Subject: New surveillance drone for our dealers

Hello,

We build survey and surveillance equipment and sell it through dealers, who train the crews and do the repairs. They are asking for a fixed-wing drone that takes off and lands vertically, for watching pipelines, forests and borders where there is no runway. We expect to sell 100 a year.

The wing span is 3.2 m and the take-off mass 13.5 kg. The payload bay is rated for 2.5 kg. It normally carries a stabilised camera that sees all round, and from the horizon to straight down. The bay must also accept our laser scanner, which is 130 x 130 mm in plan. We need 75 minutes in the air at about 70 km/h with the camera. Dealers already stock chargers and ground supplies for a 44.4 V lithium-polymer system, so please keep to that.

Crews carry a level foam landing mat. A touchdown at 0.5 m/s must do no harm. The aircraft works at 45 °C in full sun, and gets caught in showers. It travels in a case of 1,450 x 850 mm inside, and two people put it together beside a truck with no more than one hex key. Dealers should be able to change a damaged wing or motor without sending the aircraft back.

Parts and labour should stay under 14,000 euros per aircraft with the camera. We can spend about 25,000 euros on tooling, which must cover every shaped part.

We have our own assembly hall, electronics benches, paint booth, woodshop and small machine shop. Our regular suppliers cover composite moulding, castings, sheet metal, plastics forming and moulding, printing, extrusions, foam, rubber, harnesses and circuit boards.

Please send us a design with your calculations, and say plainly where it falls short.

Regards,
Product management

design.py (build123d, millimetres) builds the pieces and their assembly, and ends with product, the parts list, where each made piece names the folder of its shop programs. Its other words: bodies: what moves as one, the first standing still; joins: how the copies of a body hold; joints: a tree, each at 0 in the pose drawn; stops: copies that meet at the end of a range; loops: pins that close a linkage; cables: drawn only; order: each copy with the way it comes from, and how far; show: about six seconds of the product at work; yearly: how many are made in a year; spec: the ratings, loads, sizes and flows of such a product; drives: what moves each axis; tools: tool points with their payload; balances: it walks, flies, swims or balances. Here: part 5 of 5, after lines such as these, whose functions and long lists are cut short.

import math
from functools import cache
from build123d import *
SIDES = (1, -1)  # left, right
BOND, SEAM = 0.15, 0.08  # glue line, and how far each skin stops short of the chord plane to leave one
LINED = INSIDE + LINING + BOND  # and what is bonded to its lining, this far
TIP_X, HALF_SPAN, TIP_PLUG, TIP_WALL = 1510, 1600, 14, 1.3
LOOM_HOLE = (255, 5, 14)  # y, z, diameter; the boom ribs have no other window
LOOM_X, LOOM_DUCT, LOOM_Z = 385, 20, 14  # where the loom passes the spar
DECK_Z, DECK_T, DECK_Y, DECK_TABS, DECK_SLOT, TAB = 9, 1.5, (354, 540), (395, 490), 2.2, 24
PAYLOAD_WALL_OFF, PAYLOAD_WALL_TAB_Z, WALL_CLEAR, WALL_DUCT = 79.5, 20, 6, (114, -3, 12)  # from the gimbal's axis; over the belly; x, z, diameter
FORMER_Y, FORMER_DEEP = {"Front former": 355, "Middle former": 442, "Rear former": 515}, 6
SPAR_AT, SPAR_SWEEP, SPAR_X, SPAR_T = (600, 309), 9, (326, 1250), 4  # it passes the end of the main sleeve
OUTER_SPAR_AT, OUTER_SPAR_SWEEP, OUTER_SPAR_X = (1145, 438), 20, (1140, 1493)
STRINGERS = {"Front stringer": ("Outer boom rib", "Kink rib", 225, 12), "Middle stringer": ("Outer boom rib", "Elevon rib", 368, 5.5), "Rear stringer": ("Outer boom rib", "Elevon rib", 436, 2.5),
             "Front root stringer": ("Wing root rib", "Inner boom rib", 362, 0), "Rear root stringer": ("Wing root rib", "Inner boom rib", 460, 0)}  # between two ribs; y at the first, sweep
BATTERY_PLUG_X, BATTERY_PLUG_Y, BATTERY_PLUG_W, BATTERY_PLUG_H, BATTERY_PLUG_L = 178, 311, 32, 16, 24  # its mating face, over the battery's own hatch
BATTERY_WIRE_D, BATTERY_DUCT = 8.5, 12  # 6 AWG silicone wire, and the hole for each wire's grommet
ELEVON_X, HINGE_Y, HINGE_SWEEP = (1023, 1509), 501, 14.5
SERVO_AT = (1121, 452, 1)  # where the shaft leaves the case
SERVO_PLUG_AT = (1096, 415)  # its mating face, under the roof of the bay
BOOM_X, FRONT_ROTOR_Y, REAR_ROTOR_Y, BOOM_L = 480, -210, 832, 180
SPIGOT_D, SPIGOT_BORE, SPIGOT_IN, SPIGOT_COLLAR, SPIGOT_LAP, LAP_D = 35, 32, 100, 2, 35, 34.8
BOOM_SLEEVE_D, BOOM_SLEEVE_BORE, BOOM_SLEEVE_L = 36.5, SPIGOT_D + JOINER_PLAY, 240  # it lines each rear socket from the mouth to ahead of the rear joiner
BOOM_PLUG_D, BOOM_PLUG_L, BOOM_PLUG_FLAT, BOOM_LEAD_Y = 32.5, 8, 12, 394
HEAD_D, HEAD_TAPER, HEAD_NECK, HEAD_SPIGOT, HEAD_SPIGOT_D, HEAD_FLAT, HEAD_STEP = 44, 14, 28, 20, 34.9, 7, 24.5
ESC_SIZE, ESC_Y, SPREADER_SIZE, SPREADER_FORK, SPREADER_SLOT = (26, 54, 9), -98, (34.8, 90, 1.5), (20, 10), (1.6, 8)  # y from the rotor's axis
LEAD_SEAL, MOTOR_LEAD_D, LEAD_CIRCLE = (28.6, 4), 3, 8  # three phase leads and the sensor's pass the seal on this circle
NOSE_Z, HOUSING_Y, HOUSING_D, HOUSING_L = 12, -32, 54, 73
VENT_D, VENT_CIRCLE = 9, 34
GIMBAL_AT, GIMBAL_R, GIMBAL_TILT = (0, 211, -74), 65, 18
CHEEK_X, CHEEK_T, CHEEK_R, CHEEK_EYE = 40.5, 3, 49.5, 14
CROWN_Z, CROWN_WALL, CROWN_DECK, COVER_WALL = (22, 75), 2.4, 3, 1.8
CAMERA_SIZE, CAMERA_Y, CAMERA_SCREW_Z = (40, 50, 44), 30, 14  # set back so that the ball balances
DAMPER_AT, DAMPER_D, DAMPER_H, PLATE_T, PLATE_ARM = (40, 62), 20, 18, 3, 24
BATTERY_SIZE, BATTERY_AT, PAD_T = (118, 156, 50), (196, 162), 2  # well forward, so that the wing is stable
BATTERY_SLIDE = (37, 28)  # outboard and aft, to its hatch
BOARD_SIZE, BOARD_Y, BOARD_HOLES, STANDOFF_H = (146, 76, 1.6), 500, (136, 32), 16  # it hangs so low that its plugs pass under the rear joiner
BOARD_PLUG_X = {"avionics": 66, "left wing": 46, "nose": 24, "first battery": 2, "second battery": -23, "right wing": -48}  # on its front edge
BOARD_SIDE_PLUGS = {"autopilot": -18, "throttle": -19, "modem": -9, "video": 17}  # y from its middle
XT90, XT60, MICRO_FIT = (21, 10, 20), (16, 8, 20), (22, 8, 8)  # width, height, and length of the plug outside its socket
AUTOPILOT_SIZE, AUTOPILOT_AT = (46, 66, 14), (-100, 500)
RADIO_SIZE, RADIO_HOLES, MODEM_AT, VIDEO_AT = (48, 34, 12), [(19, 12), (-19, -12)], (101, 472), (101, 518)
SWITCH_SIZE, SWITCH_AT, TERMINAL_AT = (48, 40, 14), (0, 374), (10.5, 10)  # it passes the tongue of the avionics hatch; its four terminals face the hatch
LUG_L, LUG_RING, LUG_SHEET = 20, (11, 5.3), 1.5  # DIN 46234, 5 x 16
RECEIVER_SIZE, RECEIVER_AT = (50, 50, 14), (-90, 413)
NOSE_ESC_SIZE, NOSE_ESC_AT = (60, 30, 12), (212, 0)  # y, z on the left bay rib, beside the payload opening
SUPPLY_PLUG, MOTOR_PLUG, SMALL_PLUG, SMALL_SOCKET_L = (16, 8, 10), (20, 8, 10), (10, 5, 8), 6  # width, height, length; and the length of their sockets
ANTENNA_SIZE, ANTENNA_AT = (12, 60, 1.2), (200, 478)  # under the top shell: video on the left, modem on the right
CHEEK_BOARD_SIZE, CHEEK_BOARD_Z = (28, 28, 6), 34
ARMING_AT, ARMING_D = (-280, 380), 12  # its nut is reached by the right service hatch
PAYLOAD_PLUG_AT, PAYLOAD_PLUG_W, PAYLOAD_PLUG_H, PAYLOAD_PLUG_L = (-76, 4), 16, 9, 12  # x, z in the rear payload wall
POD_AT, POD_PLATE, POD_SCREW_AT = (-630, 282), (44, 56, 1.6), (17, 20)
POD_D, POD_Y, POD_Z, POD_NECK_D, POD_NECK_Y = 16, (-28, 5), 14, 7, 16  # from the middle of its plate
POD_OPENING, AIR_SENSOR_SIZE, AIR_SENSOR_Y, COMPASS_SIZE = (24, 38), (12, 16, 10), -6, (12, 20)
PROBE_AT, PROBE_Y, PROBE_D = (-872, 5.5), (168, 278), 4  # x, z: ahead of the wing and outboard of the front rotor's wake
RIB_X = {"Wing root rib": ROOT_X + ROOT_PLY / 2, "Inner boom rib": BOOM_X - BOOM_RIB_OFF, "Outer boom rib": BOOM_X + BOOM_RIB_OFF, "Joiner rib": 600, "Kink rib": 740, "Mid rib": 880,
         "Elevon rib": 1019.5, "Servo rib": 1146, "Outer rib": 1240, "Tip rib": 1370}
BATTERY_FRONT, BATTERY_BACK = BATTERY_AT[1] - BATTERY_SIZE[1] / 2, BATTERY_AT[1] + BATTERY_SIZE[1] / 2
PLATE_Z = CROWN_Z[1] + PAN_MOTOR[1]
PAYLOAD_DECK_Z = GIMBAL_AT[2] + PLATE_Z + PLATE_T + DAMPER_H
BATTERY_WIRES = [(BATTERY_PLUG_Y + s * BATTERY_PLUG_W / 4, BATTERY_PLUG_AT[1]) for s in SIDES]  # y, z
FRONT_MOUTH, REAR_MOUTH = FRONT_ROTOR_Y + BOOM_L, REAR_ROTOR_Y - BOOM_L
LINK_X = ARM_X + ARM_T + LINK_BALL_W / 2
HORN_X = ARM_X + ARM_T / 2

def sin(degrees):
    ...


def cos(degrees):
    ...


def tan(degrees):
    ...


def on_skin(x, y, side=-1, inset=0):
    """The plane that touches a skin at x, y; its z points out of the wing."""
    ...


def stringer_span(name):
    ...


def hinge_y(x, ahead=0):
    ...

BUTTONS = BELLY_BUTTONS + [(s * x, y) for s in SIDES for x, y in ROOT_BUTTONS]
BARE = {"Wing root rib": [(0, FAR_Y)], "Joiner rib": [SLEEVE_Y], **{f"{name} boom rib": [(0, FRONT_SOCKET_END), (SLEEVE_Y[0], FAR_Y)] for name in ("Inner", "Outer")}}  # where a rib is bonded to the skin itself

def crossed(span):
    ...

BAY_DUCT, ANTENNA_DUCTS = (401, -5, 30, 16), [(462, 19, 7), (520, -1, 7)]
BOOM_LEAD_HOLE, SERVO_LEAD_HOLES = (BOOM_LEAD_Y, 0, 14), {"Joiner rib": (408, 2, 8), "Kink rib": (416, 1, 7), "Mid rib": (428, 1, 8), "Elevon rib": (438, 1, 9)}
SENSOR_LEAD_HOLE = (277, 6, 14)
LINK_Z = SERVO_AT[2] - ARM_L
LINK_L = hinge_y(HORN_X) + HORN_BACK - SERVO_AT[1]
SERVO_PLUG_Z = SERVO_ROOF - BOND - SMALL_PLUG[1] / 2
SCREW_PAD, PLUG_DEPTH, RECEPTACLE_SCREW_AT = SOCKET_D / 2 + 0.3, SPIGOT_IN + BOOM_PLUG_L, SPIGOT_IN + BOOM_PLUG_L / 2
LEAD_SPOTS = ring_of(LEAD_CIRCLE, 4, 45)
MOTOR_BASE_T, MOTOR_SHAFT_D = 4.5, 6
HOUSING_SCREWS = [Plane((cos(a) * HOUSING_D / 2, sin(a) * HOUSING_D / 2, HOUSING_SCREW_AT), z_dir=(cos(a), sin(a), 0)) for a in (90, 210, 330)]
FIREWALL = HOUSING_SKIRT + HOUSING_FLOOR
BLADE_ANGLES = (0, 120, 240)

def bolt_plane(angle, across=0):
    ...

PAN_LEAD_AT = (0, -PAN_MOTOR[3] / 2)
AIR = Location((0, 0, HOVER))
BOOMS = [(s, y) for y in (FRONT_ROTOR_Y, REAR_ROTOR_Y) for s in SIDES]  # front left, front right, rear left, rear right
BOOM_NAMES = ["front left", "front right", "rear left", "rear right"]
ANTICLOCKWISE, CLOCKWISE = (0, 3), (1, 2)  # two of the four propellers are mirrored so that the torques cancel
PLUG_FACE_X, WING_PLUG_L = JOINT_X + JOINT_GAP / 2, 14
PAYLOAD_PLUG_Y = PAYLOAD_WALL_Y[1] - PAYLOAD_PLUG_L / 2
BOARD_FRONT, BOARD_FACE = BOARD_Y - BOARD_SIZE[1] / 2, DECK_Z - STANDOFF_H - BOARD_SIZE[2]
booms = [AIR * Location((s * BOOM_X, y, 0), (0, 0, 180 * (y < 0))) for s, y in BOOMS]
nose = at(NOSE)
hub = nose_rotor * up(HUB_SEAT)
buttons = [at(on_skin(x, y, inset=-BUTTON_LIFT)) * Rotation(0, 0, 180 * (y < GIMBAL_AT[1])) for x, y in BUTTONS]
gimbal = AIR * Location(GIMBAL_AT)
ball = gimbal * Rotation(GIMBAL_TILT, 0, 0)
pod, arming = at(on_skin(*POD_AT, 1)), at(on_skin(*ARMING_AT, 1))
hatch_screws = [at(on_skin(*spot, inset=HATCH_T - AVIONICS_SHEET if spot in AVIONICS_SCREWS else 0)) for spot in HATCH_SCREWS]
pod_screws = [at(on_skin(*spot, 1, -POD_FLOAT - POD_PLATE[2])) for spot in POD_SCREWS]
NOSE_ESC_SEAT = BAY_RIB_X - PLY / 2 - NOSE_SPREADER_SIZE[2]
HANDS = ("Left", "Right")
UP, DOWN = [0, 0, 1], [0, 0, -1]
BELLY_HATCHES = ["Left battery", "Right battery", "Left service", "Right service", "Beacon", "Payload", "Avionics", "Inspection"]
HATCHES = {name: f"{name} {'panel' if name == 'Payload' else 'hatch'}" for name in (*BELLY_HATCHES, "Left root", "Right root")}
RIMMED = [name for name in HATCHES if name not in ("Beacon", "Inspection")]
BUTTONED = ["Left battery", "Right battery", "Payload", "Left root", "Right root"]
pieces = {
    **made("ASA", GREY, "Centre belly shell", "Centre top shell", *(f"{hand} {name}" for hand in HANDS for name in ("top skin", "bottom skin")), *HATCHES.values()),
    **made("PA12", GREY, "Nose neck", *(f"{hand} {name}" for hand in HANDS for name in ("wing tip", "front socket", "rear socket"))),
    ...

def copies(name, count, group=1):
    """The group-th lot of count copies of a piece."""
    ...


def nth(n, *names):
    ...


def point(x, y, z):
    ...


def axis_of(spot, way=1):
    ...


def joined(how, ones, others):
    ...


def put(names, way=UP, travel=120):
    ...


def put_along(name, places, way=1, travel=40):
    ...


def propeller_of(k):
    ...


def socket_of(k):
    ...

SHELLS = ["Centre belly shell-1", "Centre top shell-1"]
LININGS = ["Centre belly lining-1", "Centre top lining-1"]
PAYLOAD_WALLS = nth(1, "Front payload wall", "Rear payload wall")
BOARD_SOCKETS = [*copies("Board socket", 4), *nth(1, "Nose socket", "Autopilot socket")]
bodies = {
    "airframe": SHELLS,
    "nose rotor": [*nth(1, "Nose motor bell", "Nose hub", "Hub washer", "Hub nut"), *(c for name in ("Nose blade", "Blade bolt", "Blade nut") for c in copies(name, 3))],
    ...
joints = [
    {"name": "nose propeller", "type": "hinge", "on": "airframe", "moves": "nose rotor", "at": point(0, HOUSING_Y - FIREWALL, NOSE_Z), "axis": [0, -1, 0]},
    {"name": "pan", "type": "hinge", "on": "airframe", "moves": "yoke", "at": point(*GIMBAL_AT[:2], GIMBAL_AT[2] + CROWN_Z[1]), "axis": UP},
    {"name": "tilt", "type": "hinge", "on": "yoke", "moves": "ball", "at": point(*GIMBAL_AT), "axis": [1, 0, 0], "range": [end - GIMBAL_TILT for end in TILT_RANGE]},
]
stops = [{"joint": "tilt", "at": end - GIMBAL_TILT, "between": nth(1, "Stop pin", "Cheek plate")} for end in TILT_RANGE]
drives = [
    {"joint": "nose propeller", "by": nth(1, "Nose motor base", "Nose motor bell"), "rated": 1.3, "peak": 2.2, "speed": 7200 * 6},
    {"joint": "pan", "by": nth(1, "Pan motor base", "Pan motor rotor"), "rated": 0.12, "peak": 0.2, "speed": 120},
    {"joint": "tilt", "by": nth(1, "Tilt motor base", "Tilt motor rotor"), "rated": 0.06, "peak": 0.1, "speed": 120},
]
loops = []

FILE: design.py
joins = [
    [*SHELLS, "glue"],
    *([*pair, "glue"] for pair in zip(SHELLS, LININGS)),
    *joined("glue", LININGS, copies("Bay rib", 2)),
    *joined("glue", SHELLS, [*copies("Centre root rib", 2), *copies("Neck rib", 2), *nth(1, "Front wall", "Left centre bead", "Right centre bead")]),
    *joined("glue", SHELLS[:1], [f"{name} frame-1" for name in BELLY_HATCHES]),
    *joined("glue", LININGS[1:], [*PAYLOAD_WALLS, *copies("Battery wall", 2), *nth(1, *FORMER_Y)]),
    *([f"{name} seal-1", f"{name} frame-1", "glue"] for name in HATCHES),
    *([f"{name} rim-1", f"{HATCHES[name]}-1", "glue"] for name in RIMMED),
    *([f"Button insert-{k + 1}", f"{BUTTONED[k // 4]} frame-1", "press"] for k in range(len(BUTTONS))),
    *joined("glue", copies("Bay rib", 2), [*PAYLOAD_WALLS, *nth(1, "Front wall", "Avionics deck", *FORMER_Y)]),
    *joined("glue", ["Payload deck-1"], [*PAYLOAD_WALLS, *copies("Damper nut", 4), *copies("Catch nut", 2)]),
    *joined("press", ["Avionics deck-1"], copies("Radio nut", 4)),
    [*nth(1, "Nose spreader", "Bay rib"), "glue"],
    *joined("solder", ["Power board-1"], BOARD_SOCKETS),
    *joined("glue", [*copies("Bay rib", 2), *copies("Centre root rib", 2)], nth(1, "Main centre sleeve", "Rear centre sleeve")),
    *joined("glue", ["Nose neck-1"], ["Front wall-1", *copies("Neck rib", 2)]),
    *joined("press", ["Nose neck-1"], copies("Neck insert", 3)),
    *([*nth(1, a, b), "glue"] for a, b in (("Pod seat", "Right top skin"), ("Compass", "Probe pod"), ("Vent membrane", "Ball front"), ("Tilt bearing outer ring", "Ball back"), ("Payload socket", "Rear payload wall"),
                                           ("Tilt bearing inner ring", "Tilt stub"), ("Stub bush", "Tilt stub"), ("Bezel", "Ball front"), ("Window", "Bezel"))),
    *joined("glue", ["Probe holder-1"], ["Mid rib-2", "Right top skin-1"]),
    ["Probe insert-1", "Probe holder-1", "press"],
    *(join for n, controller in enumerate([*copies("Lift controller", 4), "Nose controller-1"], 1) for join in joined("glue", [controller], nth(n, "Supply socket", "Motor socket"))),  # potted in with it
    [*nth(1, "Arming socket", "Battery switch"), "glue"],
    *joined("glue", ["Ball front-1"], copies("Stop pin", 2)),
    *joined("glue", ["Avionics deck-1"], nth(1, "Battery switch", "Autopilot pad", "Satellite receiver")),
    *([*nth(1, a, b), "glue"] for a, b in (("Autopilot", "Autopilot pad"), ("Nose controller", "Nose spreader"), ("Air sensor", "Probe pod"), ("Beacon", "Beacon hatch"), ("Gimbal controller", "Cheek plate"),
                                           ("Slip ring rotor", "Gimbal crown"))),
    *joined("glue", LININGS[1:], copies("Antenna", 2)),
    *joined("glue", ["Payload deck-1"], copies("Landing buffer", 4)),
    ["Video encoder-1", "Cheek plate-2", "glue"],
    *([*nth(n, "Grommet", "Cheek plate"), "snap"] for n in (1, 2)),
    *joined("press", ["Gimbal crown-1"], copies("Crown insert", 4)),
]
wing_steps, boom_steps = [], []

for n, (s, hand) in enumerate(zip(SIDES, HANDS), 1):
    side, out, inward = hand.lower(), [s, 0, 0], [-s, 0, 0]
    bottom, top, tip, frame = (f"{hand} {name}-1" for name in ("bottom skin", "top skin", "wing tip", "servo frame"))
    sockets, ribs, beads = [socket_of(n - 1), socket_of(n + 1)], nth(n, *RIB_X), [f"{hand} {name} bead-1" for name in ("root", "wing")]
    linings, root_lining = [f"{hand} {name} lining-1" for name in ("bottom", "top")], f"{hand} root lining-1"
    probed = s * POD_AT[0] > 0
    tongues, forks, balls = copies("Hinge tongue", 3, n), copies("Hinge fork", 3, n), copies("Link ball", 2, n)
    aft = Vector(-s * sin(HINGE_SWEEP), cos(HINGE_SWEEP), 0)
    bodies[f"{side} servo arm"] = [*nth(n, "Servo arm", "Arm screw"), balls[0]]
    bodies[f"{side} pushrod"] = nth(n, "Pushrod")
    bodies[f"{side} elevon"] = [*nth(n, "Elevon", "Horn", "Horn screw", "Horn nut"), balls[1], *forks]
    joints += [
        {"name": f"{side} servo", "type": "hinge", "on": "airframe", "moves": f"{side} servo arm", "at": point(s * SERVO_AT[0], *SERVO_AT[1:]), "axis": [1, 0, 0], "range": [-20, 20]},
        {"name": f"{side} link", "type": "ball", "on": f"{side} servo arm", "moves": f"{side} pushrod", "at": point(s * LINK_X, SERVO_AT[1], LINK_Z), "axis": [1, 0, 0], "range": {"tilt": [-5, 5], "lean": [-5, 5], "turn": [-25, 25]}},
        {"name": f"{side} elevon", "type": "hinge", "on": "airframe", "moves": f"{side} elevon", "at": point(s * HORN_X, hinge_y(HORN_X), 0), "axis": [cos(HINGE_SWEEP), s * sin(HINGE_SWEEP), 0], "range": [-24, 24]},
    ]
    loops.append({"between": [f"{side} pushrod", f"{side} elevon"], "type": "ball", "at": point(s * LINK_X, SERVO_AT[1] + LINK_L, LINK_Z), "axis": [1, 0, 0]})
    drives.append({"joint": f"{side} servo", "by": nth(n, "Servo case", "Servo arm"), "rated": 0.5, "peak": 1.05, "speed": 400})
    joins += [
        [bottom, top, "glue"],
        *joined("glue", [bottom, top], [*beads, tip, *nth(n, "Root facing", "Rear web", *BARE)]),
        *([*pair, "glue"] for pair in ((bottom, linings[0]), (bottom, root_lining), (top, linings[1]), (frame, f"Servo socket-{n}"))),
        *joined("glue", linings, [*ribs[1:], *nth(n, "Outer spar", *STRINGERS)]),
        *([*pair, "glue"] for pair in ((top, frame), (top, f"Upper spar cap-{n}"), (bottom, f"Lower spar cap-{n}"), (bottom, f"{hand} root frame-1"))),
        *joined("glue", nth(n, "Main spar"), nth(n, "Upper spar cap", "Lower spar cap", "Spar saddle", *crossed(SPAR_X))),
        *joined("glue", nth(n, "Outer spar"), nth(n, *crossed(OUTER_SPAR_X))),
        *(join for name in STRINGERS for join in joined("glue", nth(n, name), nth(n, *crossed(stringer_span(name))))),
        *joined("glue", nth(n, "Main wing sleeve"), [*ribs[:4], f"Spar saddle-{n}"]),
        *joined("glue", nth(n, "Rear wing sleeve"), ribs[:2]),
        *joined("glue", sockets, ribs[1:3]),
        *joined("glue", nth(n, "Boom sleeve"), [sockets[1], f"Receptacle seat-{n}"]),
        *joined("glue", ribs[:1], nth(n, "Root facing", "Wing anchor nut", "Root plug")),
        *joined("glue", nth(n, "Rear web"), tongues),
        *joined("glue", nth(n, "Elevon"), [*forks, f"Horn-{n}"]),
        *joined("glue", nth(n, "Battery deck"), nth(n, "Bay rib", "Centre root rib", "Battery pad", "Battery socket")),
        *joined("glue", nth(n, "Centre root rib"), nth(n, "Fin pin", "Root socket")),
        *joined("glue", nth(n, "Battery wall"), nth(n, "Bay rib", "Centre root rib")),
        *joined("snap", nth(n, "Bay rib"), copies("Battery grommet", 2, n)),
        *joined("tie", copies("Battery strap", 2, n), nth(n, "Battery")),
        *joined("glue", copies("Battery strap", 2, n), nth(n, "Battery deck")),  # threaded through the deck's slots and tacked before the top shell goes on
    ]
    wing_steps.append({"group": f"{side} wing", "steps": [
        put(bottom), put([linings[0], root_lining]), put(f"@{hand} root frame"), put(f"{hand} root seal-1", DOWN), put(f"Lower spar cap-{n}"), put(ribs), put(nth(n, "Main spar", "Outer spar", "Rear web", *STRINGERS)),
        put(f"Spar saddle-{n}"), put(f"Upper spar cap-{n}"), *[{"group": "probe holder", "steps": [put("Probe holder-1"), put("Probe insert-1")]}, put("@probe holder")] * probed,
        put(nth(n, "Main wing sleeve", "Rear wing sleeve"), inward, 320), put(f"Root facing-{n}", inward), put(f"Root plug-{n}", inward),
        {"put": nth(n, "Wing anchor nut"), "path": [[s * 8, 0, 0], [0, 0, 80]]}, {"group": f"{side} servo frame", "steps": [put(frame), put(f"Servo socket-{n}", DOWN)]},
        {"group": f"{side} boom sleeve", "steps": [put(f"Boom sleeve-{n}"), put(f"Receptacle seat-{n}", [0, -1, 0], BOOM_SLEEVE_L)]},  # from the front, so that no glue gets on the spigot's bore
        {"group": f"{side} rear socket", "steps": [put(sockets[1]), put(f"@{side} boom sleeve", [0, 1, 0], BOOM_SLEEVE_L + 20)]},
        put([sockets[0], tip]), put(f"@{side} rear socket"), put(f"@{side} servo frame"),
        *(step for k, way in ((n, [0, -1, 0]), (n + 2, [0, 1, 0])) for step in (  # the loom is laid and all its ends are made off while the wing is open
            {"group": f"{BOOM_NAMES[k - 1]} receptacle", "steps": [put(f"Boom receptacle-{k}"), put(f"Coding pin-{2 * k}", way, 20)]}, put(f"@{BOOM_NAMES[k - 1]} receptacle", way, 200), put(f"Receptacle screw-{k}"))),
        put(beads), {"group": f"{side} top", "steps": [put(top), put(linings[1], DOWN), *[put("Pod seat-1", DOWN)] * probed]}, put(f"@{side} top"),
        {"group": f"{side} elevon", "steps": [put(f"Elevon-{n}"), put(f"Horn-{n}", DOWN), *(put(list(pair), list(-aft), 40) for pair in zip(tongues, forks))]},
        {"put": [f"@{side} elevon"], "path": [list(aft * 6.5), [0, 0, -80]]},
        put(nth(n, "Servo case", "Servo arm"), DOWN), put(copies("Servo screw", 2, n), DOWN), {"put": nth(n, "Servo plug"), "path": [[s * 6, 0, 0], [0, 0, -40]]},
        put(f"Servo cover-{n}", DOWN), put(copies("Servo cover screw", 4, n), DOWN),
        put([f"Pushrod-{n}", *balls], DOWN), put(nth(n, "Arm screw", "Horn screw"), out, 20), put(f"Horn nut-{n}", inward, 10),
        *[{"group": "pod", "steps": [put("Probe pod-1"), put("Air sensor-1", axis_of(pod, -1), 40), put("Compass-1", axis_of(pod * Rotation(90, 0, 0)), 40)]}, put("@pod", axis_of(pod)),
          *put_along("Pod screw", pod_screws, travel=20), put("Airspeed probe-1", [0, -1, 0]), put("Probe screw-1")] * probed,
    ]})

for n, ((s, y), name) in enumerate(zip(BOOMS, BOOM_NAMES), 1):
    out, inward = [0, math.copysign(1, y), 0], [0, -math.copysign(1, y), 0]
    bodies[f"{name} rotor"] = [f"Lift motor bell-{n}", propeller_of(n - 1), *copies("Propeller screw", 2, n)]
    joints.append({"name": f"{name} rotor", "type": "hinge", "on": "airframe", "moves": f"{name} rotor", "at": point(s * BOOM_X, y, HEAD_FLAT), "axis": UP if n - 1 in ANTICLOCKWISE else DOWN})
    drives.append({"joint": f"{name} rotor", "by": nth(n, "Lift motor base", "Lift motor bell"), "rated": 1.05, "peak": 1.5, "speed": 7900 * 6})
    joins += [*joined("glue", nth(n, "Boom spigot"), nth(n, "Boom tube", "Boom plug", "Plug pin")), [*nth(n, "Lead seal", "Motor head"), "press"],
              *([pin, half, "glue"] for pin, half in zip(copies("Coding pin", 2, n), nth(n, "Boom plug", "Boom receptacle"))),
              *joined("glue", nth(n, "Heat spreader"), nth(n, "Motor head", "Lift controller", *["Trim weight"] * (y < 0))),
              *[[f"Boom foot-{n - 2}", f"Boom tube-{n}", "glue"]] * (y > 0),
              [*nth(n, "Heat spreader", "Boom tube"), "glue"]]  # soft thermal silicone, which lets go when head and controller are drawn out
    boom_steps += [
        {"group": f"{name} controller", "steps": [put(f"Heat spreader-{n}"), put(f"Lift controller-{n}"), put(nth(n, "Supply socket", "Motor socket")), *[put(f"Trim weight-{n}", DOWN)] * (y < 0)]},
        {"group": f"{name} drive", "steps": [
            put(f"Motor head-{n}"), put(nth(n, "Lift motor base", "Lift motor windings", "Lift motor bell")), put(copies("Lift motor screw", 4, n), DOWN), put(f"Lead seal-{n}", inward),
            put(f"@{name} controller", inward), {"put": nth(n, "Motor plug"), "path": [[0, out[1] * 6, 0], [0, 0, 60]]}, put(f"Supply plug-{n}", inward, 20)]},  # on the loop of its lead, drawn out of the tube
        {"group": f"{name} boom", "steps": [
            put(f"Boom tube-{n}"), *[put(f"Boom foot-{n - 2}", out)] * (y > 0), put(f"Boom spigot-{n}", inward), put(f"Spigot screw-{n}"), put(f"Boom plug-{n}", inward), put(f"Plug pin-{n}"),
            put(f"Coding pin-{2 * n - 1}", inward, 20), put(f"@{name} drive", out, 160), put(copies("Head screw", 2, n))]},
        put(f"@{name} boom", out, 200), put(f"Boom screw-{n}"),
    ]

LEFT, RIGHT, AHEAD = [1, 0, 0], [-1, 0, 0], [0, -1, 0]
SIGHT, BEHIND = axis_of(ball * Rotation(90, 0, 0)), axis_of(ball * Rotation(-90, 0, 0))
order = [
    {"group": "payload bridge", "steps": [put("Payload deck-1"), put(copies("Damper nut", 4) + copies("Catch nut", 2)), put(copies("Landing buffer", 4), DOWN),
                                          put(PAYLOAD_WALLS[0], AHEAD), put(PAYLOAD_WALLS[1], [0, 1, 0]), put("Payload socket-1", [0, 1, 0])]},
    {"group": "avionics deck", "steps": [put("Avionics deck-1"), put(copies("Radio nut", 4)), put(copies("Standoff", 4), DOWN), put(copies("Standoff nut", 4)), put("Satellite receiver-1")]},
    {"group": "skeleton", "steps": [
        put("Bay rib-1"), put("Nose spreader-1", RIGHT), *(put(name, RIGHT, 300) for name in ("Front wall-1", "@payload bridge", "@avionics deck")), put("Bay rib-2", RIGHT),
        *(step for n, way in ((1, LEFT), (2, RIGHT)) for step in (
            put(copies("Battery grommet", 2, n), way, 20), put(f"Battery deck-{n}", way), put(f"Centre root rib-{n}", way), put(nth(n, "Fin pin", "Root socket"), way), put(f"Battery socket-{n}", DOWN), put(f"Battery wall-{n}"))),
        put(nth(1, "Main centre sleeve", "Rear centre sleeve"), LEFT, 700), put(nth(1, *FORMER_Y)), put(copies("Neck rib", 2), AHEAD)]},
    *({"group": f"{name} frame", "steps": [put(f"{name} frame-1"), *put_along("Button insert", buttons)[4 * k:4 * k + 4]]} for k, name in enumerate(BUTTONED)),
    put(SHELLS[0]), put(LININGS[0]), *(put(f"@{name} frame" if name in BUTTONED else f"{name} frame-1") for name in BELLY_HATCHES), put([f"{name} seal-1" for name in BELLY_HATCHES], DOWN), put("@skeleton"),
    {"group": "neck", "steps": [put("Nose neck-1"), *put_along("Neck insert", [nose * Location(plane) for plane in HOUSING_SCREWS])]}, put("@neck"), put(nth(1, "Left centre bead", "Right centre bead")),
    {"group": "top shell", "steps": [put(SHELLS[1]), put(LININGS[1], DOWN), put(copies("Antenna", 2), DOWN), put("Arming switch-1", axis_of(arming)), put("Switch nut-1", axis_of(arming, -1), 40)]}, put("@top shell"),
    {"group": "board", "steps": [put("Power board-1"), put(BOARD_SOCKETS, DOWN)]}, put("@board", DOWN),
    put(nth(1, "Autopilot pad", "Radio modem", "Video transmitter") + copies("Battery pad", 2), DOWN), put(copies("Board screw", 4) + copies("Radio screw", 4), DOWN), put("Autopilot-1", DOWN),
    {"group": "switch", "steps": [put("Battery switch-1"), put("Arming socket-1", RIGHT)]}, put("@switch", DOWN),
    {"put": ["Arming plug-1"], "path": [[-6, 0, 0], [0, 28, 0], [20, 0, 0], [0, 0, -60]]}, put(copies("Battery lug", 4), DOWN), put(copies("Terminal screw", 4), DOWN),
    {"put": [*copies("Board plug", 4), "Nose plug-1"], "path": [[0, -10, 0], [0, 0, -60]]}, {"put": ["Autopilot plug-1"], "path": [[-10, 0, 0], [0, 0, -60]]},
    {"group": "nose drive", "steps": [put("Motor housing-1"), put(nth(1, "Nose motor base", "Nose motor windings", "Nose motor bell"), AHEAD), put(copies("Nose motor screw", 4), [0, 1, 0])]},
    put("@nose drive", AHEAD), *put_along("Housing screw", [nose * Location(plane) for plane in HOUSING_SCREWS]),
    {"group": "nose controller", "steps": [put("Nose controller-1"), put(nth(5, "Supply socket", "Motor socket"))]}, {"put": ["@nose controller"], "path": [[-45, 0, 0], [0, 0, -80]]},
    *({"put": nth(5, name), "path": [[0, way * 6, 0], [-45, 0, 0], [0, 0, -80]]} for name, way in (("Supply plug", 1), ("Motor plug", -1))),
    *wing_steps, put(nth(1, "Main joiner", "Rear joiner"), LEFT, 1000),
    *(step for n, (s, hand) in enumerate(zip(SIDES, HANDS), 1) for step in (
        put(f"Fin-{n}", [s, 0, 0], 200), put(f"@{hand.lower()} wing", [s, 0, 0], 320), {"put": nth(n, "Wing screw"), "path": [[-s * 45, 0, 0], [0, 0, -100]]})),
    *boom_steps,
    {"group": "ball front", "steps": [put("Ball front-1"), put("Window-1", SIGHT), put("Bezel-1", SIGHT), put("Vent membrane-1", BEHIND), put("Stop pin-1", LEFT), put("Stop pin-2", RIGHT)]},
    {"group": "crown", "steps": [put("Gimbal crown-1"), put(copies("Crown insert", 2), LEFT), put(copies("Crown insert", 2, 2), RIGHT), put(nth(1, "Pan motor base", "Pan motor rotor")), put(copies("Pan rotor screw", 3), DOWN)]},
    {"group": "stub cheek", "steps": [put("Cheek plate-2"), put("Grommet-2", RIGHT), put("Tilt stub-1", LEFT), put("Stub bush-1", RIGHT), put(copies("Cheek screw", 3, 2), RIGHT), put("Video encoder-1", RIGHT)]},
    {"group": "gimbal", "steps": [
        put("Ball back-1"), put(nth(1, "Tilt motor base", "Tilt motor rotor"), LEFT), put(copies("Tilt rotor screw", 3), RIGHT), put(nth(1, "Tilt bearing inner ring", "Tilt bearing outer ring"), RIGHT),
        put("Camera-1", SIGHT), put(copies("Camera screw", 2), BEHIND), put("@ball front", SIGHT), put(copies("Ball screw", 4), BEHIND),
        put("Cheek plate-1", LEFT), put(copies("Cheek screw", 3), LEFT), put("Gimbal controller-1", LEFT), put("@crown"), put("Grommet-1", LEFT), put(copies("Crown screw", 2), LEFT), put("@stub cheek", RIGHT), put(copies("Crown screw", 2, 2), RIGHT),
        *(step for n, way in ((1, LEFT), (2, RIGHT)) for step in (put(f"Cheek cover-{n}", way), put(copies("Cheek cover screw", 3, n), way))),
        {"group": "pan plate", "steps": [put("Pan plate-1"), put("Landing ring-1", DOWN), put(copies("Ring screw", 4))]},
        put("@pan plate"), put(copies("Pan base screw", 3)), put(nth(1, "Slip ring body", "Slip ring rotor")), put(copies("Slip ring screw", 2))]},
    put(copies("Damper", 4), DOWN), put("@gimbal", DOWN, 200), put(copies("Damper screw", 4) + copies("Catch screw", 2), DOWN, 200), {"put": ["Payload plug-1"], "path": [[0, -12, 0], [0, 0, -160]]},
    *({"put": nth(n, "Battery"), "path": [[0, BATTERY_SLIDE[1], 0], [s * BATTERY_SLIDE[0], 0, 0], [0, 0, -120]]} for n, s in enumerate(SIDES, 1)), {"put": copies("Battery strap", 4), "in_place": "tied"},
    *({"put": nth(n, "Battery plug"), "path": [[s * 20, 0, 0], [0, -20, 0], [0, 0, -100]]} for n, s in enumerate(SIDES, 1)),
    {"group": "beacon", "steps": [put("Beacon hatch-1"), put("Beacon-1")]}, put("@beacon", DOWN), put("Inspection hatch-1", DOWN),
    *(step for name in RIMMED for step in ({"group": HATCHES[name], "steps": [put(f"{HATCHES[name]}-1"), put(f"{name} rim-1")]}, put(f"@{HATCHES[name]}", DOWN, 160))),
    *(step for name in ("Hatch button", "Button washer", "Button screw") for step in put_along(name, buttons, travel=20)), *put_along("Hatch screw", hatch_screws, travel=20),
    {"group": "nose propeller", "steps": [
        put("Nose hub-1"), put(copies("Nose blade", 3), AHEAD),
        *put_along("Blade bolt", [hub * Location(bolt_plane(angle)) for angle in BLADE_ANGLES], travel=25), *put_along("Blade nut", [hub * Location(bolt_plane(angle)) for angle in BLADE_ANGLES], -1, 10)]},
    put("@nose propeller", AHEAD), put("Hub washer-1", AHEAD), put("Hub nut-1", AHEAD),
    put([propeller_of(k) for k in range(4)]), put(copies("Propeller screw", 8)),
]


def coil(start, axis_x, end_y, turns, steps=20):
    """A service loop, wound from start about a line along y; it leaves the straight gently, and so rejoins it."""
    centre, length = Vector(axis_x, start.Y, 0), end_y - start.Y
    for t in (k / steps for k in range(1, steps + 1)):
        arm = (start - centre).rotate(Axis.Y, turns * (360 * t - math.degrees(sin(360 * t))))
        yield centre + arm + Vector(0, length * t, 0), (Vector(0, length, 0) + Vector(0, 1, 0).cross(arm) * 2 * math.pi * turns * (1 - cos(360 * t))).normalized()


def lead(d, corners, body="airframe", frame=AIR, finish="black rubber", last=None, loop=None):
    """A cable through corners, each rounded at a little over three diameters, and on through the coil that loop gives."""
    spots = [Vector(corner) for corner in corners]
    ways = [(b - a).normalized() for a, b in zip(spots, spots[1:])]
    stops = [(spots[0], ways[0])]
    for spot, a, b in zip(spots[1:], ways, ways[1:]):
        reach = max(3.1 * d * tan(a.get_angle(b) / 2), 2)
        stops += [(spot - a * reach, a), (spot + b * reach, b)]
    stops += [(spots[-1], ways[-1]), *(coil(spots[-1], *loop) if loop else [])]
    through = [[body, list((frame * Location(spot)).position), list((frame * Location(way)).position - frame.position)] for spot, way in stops]
    through[-1][0] = last or body
    return {"d": d, "finish": finish, "through": through}


def sided(s, corners):
    return [(s * x, y, z) for x, y, z in corners]


def under_rear_joiner(x):
    """From a plug on the autopilot's front, forward under the rear joiner."""
    return [(x, AUTOPILOT_FRONT, 0), (x, AUTOPILOT_FRONT - 8, 0), (x, 438, -12)]


def from_plug(name, size, y):
    """From a plug on the power board straight forward, under the rear joiner."""
    return [(BOARD_PLUG_X[name], along, BOARD_FACE - size[1] / 2) for along in (BOARD_FRONT - size[2], y)]


def over_main_joiner(x):
    return [(x, 350, 22), (x, 322, 22)]


def board_side(name):
    return BOARD_SIZE[0] / 2, BOARD_Y + BOARD_SIDE_PLUGS[name], BOARD_FACE - 1.5


def in_pod(x, y, z):
    return tuple((Location(on_skin(*POD_AT, 1)) * Location((x, y, z))).position)


def from_sensor(x):
    """From the air sensor down into the wing."""
    return [in_pod(x, AIR_SENSOR_Y, -depth) for depth in (BOND + AIR_SENSOR_SIZE[2], 22)]


def to_lift_motor(x, z):
    """From the controller through the lead seal's hole at x, z, and up the head's slot."""
    side, row = (math.copysign(MOTOR_LEAD_D / 2, off) for off in (x, z))
    return [(x, ESC_ENDS[0], ESC_Z + row), (x, -51, ESC_Z + row), (x, -37, z), (x, -HEAD_NECK - 2, z), *((side, -15.5 - row, rise) for rise in (row, HEAD_FLAT + MOTOR_BASE_T + 1))]


AUTOPILOT_FRONT, AUTOPILOT_FACE, RADIO_FACE = AUTOPILOT_AT[1] - AUTOPILOT_SIZE[1] / 2, DECK_Z - PAD_T - AUTOPILOT_SIZE[2], DECK_Z - RADIO_SIZE[2]
SWITCH_SIDE, SWITCH_BACK = SWITCH_SIZE[0] / 2, SWITCH_AT[1] + SWITCH_SIZE[1] / 2
ROOT_IN, ROOT_OUT = PLUG_FACE_X - WING_PLUG_L, PLUG_FACE_X + WING_PLUG_L
SLIP_RING_TOP, SLIP_RING_END = PLATE_Z + PLATE_T + 2, CROWN_Z[1] - 2
ARMING_END, ANTENNA_END = on_skin(*ARMING_AT, 1, 14).origin, [tuple(on_skin(s * ANTENNA_AT[0], ANTENNA_AT[1] + s * 16, 1, LINED + ANTENNA_SIZE[2]).origin) for s in SIDES]
THROTTLE_X = WALL_DUCT[0] + 4  # beside the nose controller's supply
NOSE_ESC_X, NOSE_ESC_ENDS = NOSE_ESC_SEAT - NOSE_ESC_SIZE[2] / 2, [NOSE_ESC_AT[0] + s * (NOSE_ESC_SIZE[0] / 2 + SMALL_SOCKET_L + MOTOR_PLUG[2]) for s in SIDES]  # the backs of its plugs
ESC_Z, ESC_ENDS = (SPREADER_SIZE[2] + ESC_SIZE[2]) / 2, [ESC_Y + s * (ESC_SIZE[1] / 2 + SMALL_SOCKET_L + MOTOR_PLUG[2]) for s in SIDES]
LUG_Z, LUG_X = DECK_Z - SWITCH_SIZE[2] - BATTERY_WIRE_D / 2, TERMINAL_AT[0] + LUG_L
BOOM_COIL_R, SOCKET_COIL_R = 11.3, 12.8
NOSE_LEAD = (VENT_CIRCLE / 2 - 1, NOSE_Z)  # x, z: by one of the firewall's vents

# Supply rails
#   44.4 V (50.4 V charged), 55 A in hover and 180 A with all five motors at their peak: two 6S 16 Ah 15C packs (240 A), 200 A plugs and 6 AWG to the M5 terminals
#     of the 200 A battery switch, which puts them in series; then its two 10 AWG tails with XT90 plugs, side by side, to the power board's shunts.
#   44.4 V 5 A from the switch's second outlet, which has its own fuse: beside the motor bus it feeds the converters of the autopilot, the servos and the radio modem,
#     so the controls and the command link outlive a blown main fuse. The arming switch on the top shell opens both outlets, which cuts every rail, and so all nine drives.
#   12 V 1 A from the power board's link converter: the radio modem alone.
#   12 V 5 A from the power board: video transmitter and, through a fuse of its own, the autopilot's payload port, the payload plug and two ways each of the slip ring, the gimbal.
#     The leads at the board's left edge end in JST GH plugs that can't be swapped: 4 ways for the modem, 3 for the video transmitter, 2 for the nose throttle.
#   7.4 V 5 A from the power board: both servos, through the autopilot's servo rail.
#   5 V 5 A from the power board: autopilot, satellite receiver, air sensor, compass. The beacon has its own cell.
# Drives and sensors
#   Lift motors, 35 A peak each: lift controller in the boom, plugged at both ends; XT90 and 10 AWG from the board to the root plug (70 A), 12 AWG and its signal pair on to the boom plug.
#     In cruise each controller parks its propeller along the boom by the motor's index sensor, so that the blades leave the balance alone.
#     The leads of controller and receptacle each have 125 mm or more to spare: the one draws out at the head, the other at the socket's mouth, and each is parted there.
#   Nose motor and its encoder: nose controller beside the payload opening, plugged at both ends and limited to 40 A; XT60, 12 AWG and its signal pair from the board.
#     For take-off and landing it holds the propeller with one blade up, which leaves the other two 35 mm above the ball's sole.
#   Servos, 2 A peak, with their own position sensors: 22 AWG from the autopilot through the root plug to a socket under the servo's cover.
#   Pan and tilt motors with their encoders and drivers: gimbal controller in the left cheek; the pan motor's lead comes back up through the slip ring.
#   Camera: video encoder in the right cheek, by the hollow stub. Airspeed: two hoses from the probe to the air sensor under the pod, with a loop that serves both ends.
#   No axis has a brake; the speed controllers stop the propellers.
cables = [
    *(cable for s in SIDES for wire, pack_x, bends, terminal, finish in (
        (BATTERY_WIRES[0], 245, [(104, 356, 30), (94, 79)], 1, "red rubber"), (BATTERY_WIRES[1], 231, [(86, 345, 32), (78, 66)], -1, "black rubber")) for cable in (
        lead(BATTERY_WIRE_D, sided(s, [(pack_x, BATTERY_BACK, 26), (pack_x, *wire), (BATTERY_PLUG_X + BATTERY_PLUG_L, *wire)]), finish=finish),
        lead(BATTERY_WIRE_D, sided(s, [(BATTERY_PLUG_X - BATTERY_PLUG_L, *wire), (bends[0][0], *wire), (bends[1][0], *bends[0][1:]),
                                       *((x, SWITCH_AT[1] + terminal * TERMINAL_AT[1], LUG_Z) for x in (bends[1][1], LUG_X))]), finish=finish))),

    *(cable for s, hand in zip(SIDES, HANDS) for cable in (
        lead(6, [*from_plug(f"{hand.lower()} wing", XT90, 396), *sided(s, [(105, 394, -6), (220, 393, -6), (280, 387, 1), (ROOT_IN, 387, 1)])], finish="red rubber"),
        lead(4, sided(s, [(ROOT_OUT, 392, 1), (LOOM_X - 4, 392, 1), *over_main_joiner(LOOM_X - 4), (LOOM_X - 4, LOOM_HOLE[0], 10), (LOOM_X - 4, 165, 18), (425, 165, 18), (425, LOOM_HOLE[0] - 2, 3),
                          (BOOM_X, LOOM_HOLE[0] - 2, 3), (BOOM_X, 198, -2), (BOOM_X, 160, 0), (BOOM_X, FRONT_MOUTH + PLUG_DEPTH, 0)]), finish="red rubber"),
        lead(4, sided(s, [(ROOT_OUT, 402, 1), (400, 402, 0), (440, BOOM_LEAD_Y + 2, -1), (BOOM_X + SOCKET_COIL_R, BOOM_LEAD_Y + 2, 0), (BOOM_X + SOCKET_COIL_R, 420, 0)]), finish="red rubber",
             loop=(s * BOOM_X, REAR_MOUTH - PLUG_DEPTH, 2.5)),
        lead(3, sided(s, [(ROOT_OUT, 383, 1), (400, 383, -3), (440, BOOM_LEAD_Y - 3, 3), (520, BOOM_LEAD_Y - 3, 3), *((RIB_X[name], y, z) for name, (y, z, _) in SERVO_LEAD_HOLES.items()),
                          (1040, 438, 1), (1062, SERVO_PLUG_AT[1], SERVO_PLUG_Z), (SERVO_PLUG_AT[0] - SMALL_SOCKET_L, SERVO_PLUG_AT[1], SERVO_PLUG_Z)])),
        lead(3, sided(s, [(SERVO_PLUG_AT[0] + SMALL_PLUG[2], SERVO_PLUG_AT[1], SERVO_PLUG_Z), (1131, SERVO_PLUG_AT[1], SERVO_PLUG_Z), (1131, 434, 1), (SERVO_AT[0], 434, 1)])))),
    *(lead(6, [*from_plug(name, XT90, 424), (x, 404, 0), (x, SWITCH_BACK, 0)], finish="red rubber") for name, x in (("first battery", 2), ("second battery", -17))),
    lead(3, [*from_plug("avionics", (0, 6, 0), 422), (66, 406, -2), (16, 406, -2), (16, SWITCH_BACK, -2)], finish="red rubber"),
    lead(5, [*from_plug("nose", XT60, 420), (BOARD_PLUG_X["nose"], 398, -16), (60, 378, -17), (WALL_DUCT[0], 378, -16), (WALL_DUCT[0], 322, -15), (WALL_DUCT[0], 300, WALL_DUCT[1]), (WALL_DUCT[0], 284, WALL_DUCT[1]),
             (NOSE_ESC_X, 268, WALL_DUCT[1]), (NOSE_ESC_X, NOSE_ESC_ENDS[0], WALL_DUCT[1])], finish="red rubber"),
    lead(2, [board_side("throttle"), (84, board_side("throttle")[1], -12), (84, 404, -17), (THROTTLE_X, 384, -15), (THROTTLE_X, 322, -15), (THROTTLE_X, 300, WALL_DUCT[1]), (THROTTLE_X, 286, WALL_DUCT[1]),
             (NOSE_ESC_X, 270, 4), (NOSE_ESC_X, NOSE_ESC_ENDS[0], 4)]),
    lead(5, [(NOSE_ESC_X, NOSE_ESC_ENDS[1], -2), (NOSE_ESC_X, 110, -2), (88, 110, -2), (88, 110, 42), (54, 110, 42), (54, 110, 10), (3, 110, 10), (3, 40, 10), (NOSE_LEAD[0], -30, NOSE_LEAD[1]),
             (NOSE_LEAD[0], HOUSING_Y - FIREWALL - MOTOR_BASE_T - 1, NOSE_LEAD[1])]),
    lead(3.5, [*under_rear_joiner(-112), (-112, 406, -6), (-220, 406, -4), (-280, 402, 1), (-ROOT_IN, 402, 1)]),
    lead(3.5, [*under_rear_joiner(-90), (-90, 425, -12), (-90, 410, 5), (60, 410, 5), (110, 406, -3), (220, 406, -3), (280, 402, 1), (ROOT_IN, 402, 1)]),
    lead(3, [*under_rear_joiner(-81), (-81, 400, -18), (PAYLOAD_PLUG_AT[0], 322, -15), (PAYLOAD_PLUG_AT[0], 310, PAYLOAD_PLUG_AT[1]), (PAYLOAD_PLUG_AT[0], PAYLOAD_PLUG_Y + PAYLOAD_PLUG_L, PAYLOAD_PLUG_AT[1])]),
    lead(3, [(PAYLOAD_PLUG_AT[0], PAYLOAD_PLUG_Y - PAYLOAD_PLUG_L, PAYLOAD_PLUG_AT[1]), (PAYLOAD_PLUG_AT[0], 240, PAYLOAD_PLUG_AT[1]), (PAYLOAD_PLUG_AT[0], 240, PAYLOAD_DECK_Z - 3),
             (*GIMBAL_AT[:2], PAYLOAD_DECK_Z - 3), (*GIMBAL_AT[:2], GIMBAL_AT[2] + SLIP_RING_TOP)]),
    lead(2, [(0, -3, SLIP_RING_TOP), (0, -3, SLIP_RING_TOP + 7), (*PAN_LEAD_AT, SLIP_RING_TOP + 7), (*PAN_LEAD_AT, PLATE_Z)], frame=gimbal),
    lead(3, [(AUTOPILOT_AT[0], y, z) for y, z in ((RECEIVER_AT[1] + RECEIVER_SIZE[1] / 2, 15), (449, 15), (449, -4), (AUTOPILOT_FRONT, -4))]),
    lead(4, [*((x, BOARD_Y + BOARD_SIDE_PLUGS["autopilot"], BOARD_FACE - MICRO_FIT[1] / 2) for x in (-BOARD_SIZE[0] / 2 - MICRO_FIT[2], AUTOPILOT_AT[0])), (AUTOPILOT_AT[0], 508, -12),
             (AUTOPILOT_AT[0], 524, AUTOPILOT_FACE)]),
    *(lead(3, [board_side(name), (88, *board_side(name)[1:]), (x, y, RADIO_FACE)]) for name, (x, y) in (("modem", MODEM_AT), ("video", VIDEO_AT))),
    lead(2, [(MODEM_AT[0], MODEM_AT[1] - RADIO_SIZE[1] / 2, 2), (MODEM_AT[0], 447, 2), (MODEM_AT[0], 447, 17), (70, *ANTENNA_DUCTS[0][:2]), (-160, *ANTENNA_DUCTS[0][:2]), ANTENNA_END[1]]),
    lead(2, [(VIDEO_AT[0] + RADIO_SIZE[0] / 2, *ANTENNA_DUCTS[1][:2]), (180, *ANTENNA_DUCTS[1][:2]), (195, 506, 0), ANTENNA_END[0]]),
    lead(2.5, [tuple(ARMING_END), (*ARMING_AT, -10), (-240, 412, -10), (-100, 412, -10), (-48, 400, 2), *((x, SWITCH_AT[1], 2) for x in (-48, -SWITCH_SIDE - SMALL_SOCKET_L - SMALL_PLUG[2]))]),
    lead(3, [*from_sensor(3), (-RIB_X["Joiner rib"], *SENSOR_LEAD_HOLE[:2]), (-520, LOOM_HOLE[0] + 1, 9), (-440, LOOM_HOLE[0] + 2, 9), (-410, 215, 26), (-LOOM_X - 5, 215, 26), (-LOOM_X - 5, LOOM_HOLE[0] + 1, 12),
             *over_main_joiner(-LOOM_X - 5)[::-1], (-LOOM_X - 5, 397, 6), (-ROOT_OUT, 397, 6)]),
    lead(1.5, [in_pod(0, *spot) for spot in ((POD_Y[0] + COMPASS_SIZE[1], POD_Z), (POD_NECK_Y - 7, POD_Z), (POD_NECK_Y, POD_Z - 7), (POD_NECK_Y, -6), (AIR_SENSOR_Y + AIR_SENSOR_SIZE[1] / 2, -6))]),
    lead(3, [*from_sensor(-3), (-RIB_X["Kink rib"], 300, 4), (-765, 300, 4), (-765, 250, 4), (-795, 250, 4), (-795, 320, 4), (PROBE_AT[0], 320, PROBE_AT[1]), (PROBE_AT[0], PROBE_Y[1], PROBE_AT[1])],
         finish="clear"),  # the two hoses
    *(cable for boom in booms for cable in (
        lead(4, [(0, ESC_ENDS[1] - along, z) for along, z in ((0, ESC_Z), (4, ESC_Z), (13.5, BOOM_COIL_R), (18, BOOM_COIL_R))], frame=boom, finish="red rubber", loop=(0, BOOM_PLUG_L - BOOM_L - SPIGOT_IN, 2.75)),
        *(lead(MOTOR_LEAD_D, to_lift_motor(*spot), frame=boom) for spot in LEAD_SPOTS))),
    *(cable for y in (1.1, -1.1) for cable in (  # pairs
        *(lead(2, sided(s, [(1.2, y, SLIP_RING_END), (1.2, y, 66), (50, y, 66), (50, y, 55), (47, y, CHEEK_BOARD_Z + CHEEK_BOARD_SIZE[1] / 2)]), "yoke", gimbal) for s in SIDES),
        lead(2, [(47.5, y, CHEEK_BOARD_Z - CHEEK_BOARD_SIZE[1] / 2), (47.5, y, 4), (CHEEK_X, y, 4)], "yoke", gimbal),
        lead(2, [(-47.5, y, CHEEK_BOARD_Z - CHEEK_BOARD_SIZE[1] / 2), (-50, y, 0), (-CAMERA_SIZE[0] / 2, y, 0)], "yoke", gimbal, last="ball"))),
]


def flying(lift, cruise, pan, tilt, left, right, seconds):
    return {"move": {**{f"{name} rotor": lift for name in BOOM_NAMES}, "nose propeller": cruise, "pan": pan, "tilt": tilt, "left servo": left, "right servo": right}, "seconds": seconds, "steady": True}


product = {
    "name": "VTOL flying-wing surveillance drone",
    "yearly": 100,
    "pieces": pieces,
    "bodies": bodies,
    "joins": joins,
    "joints": joints,
    "stops": stops,
    "loops": loops,
    "drives": drives,
    "tools": [{"on": "Payload deck-1", "at": point(*GIMBAL_AT), "payload_kg": 2.5}],  # the rating of the payload bay, of which the gimbal takes 1 kg
    "cables": cables,
    "order": order,
    "show": [flying(1440, 0, 0, 60, 0, 0, 1.5), flying(2880, 720, 70, 10, 18, 18, 1.5), flying(3600, 2160, -70, 30, 18, -18, 1.5), flying(3600, 3600, 0, -20, -18, 18, 1.5), flying(4320, 4320, 0, 0, 0, 0, 1)],
    "balances": True,  # it flies; it has no undercarriage, and on the ground rests on its ball and the feet of its rear booms
    "spec": {"size": [2 * HALF_SPAN, None, None], "grams": 13500, "volts": 44.4},
}
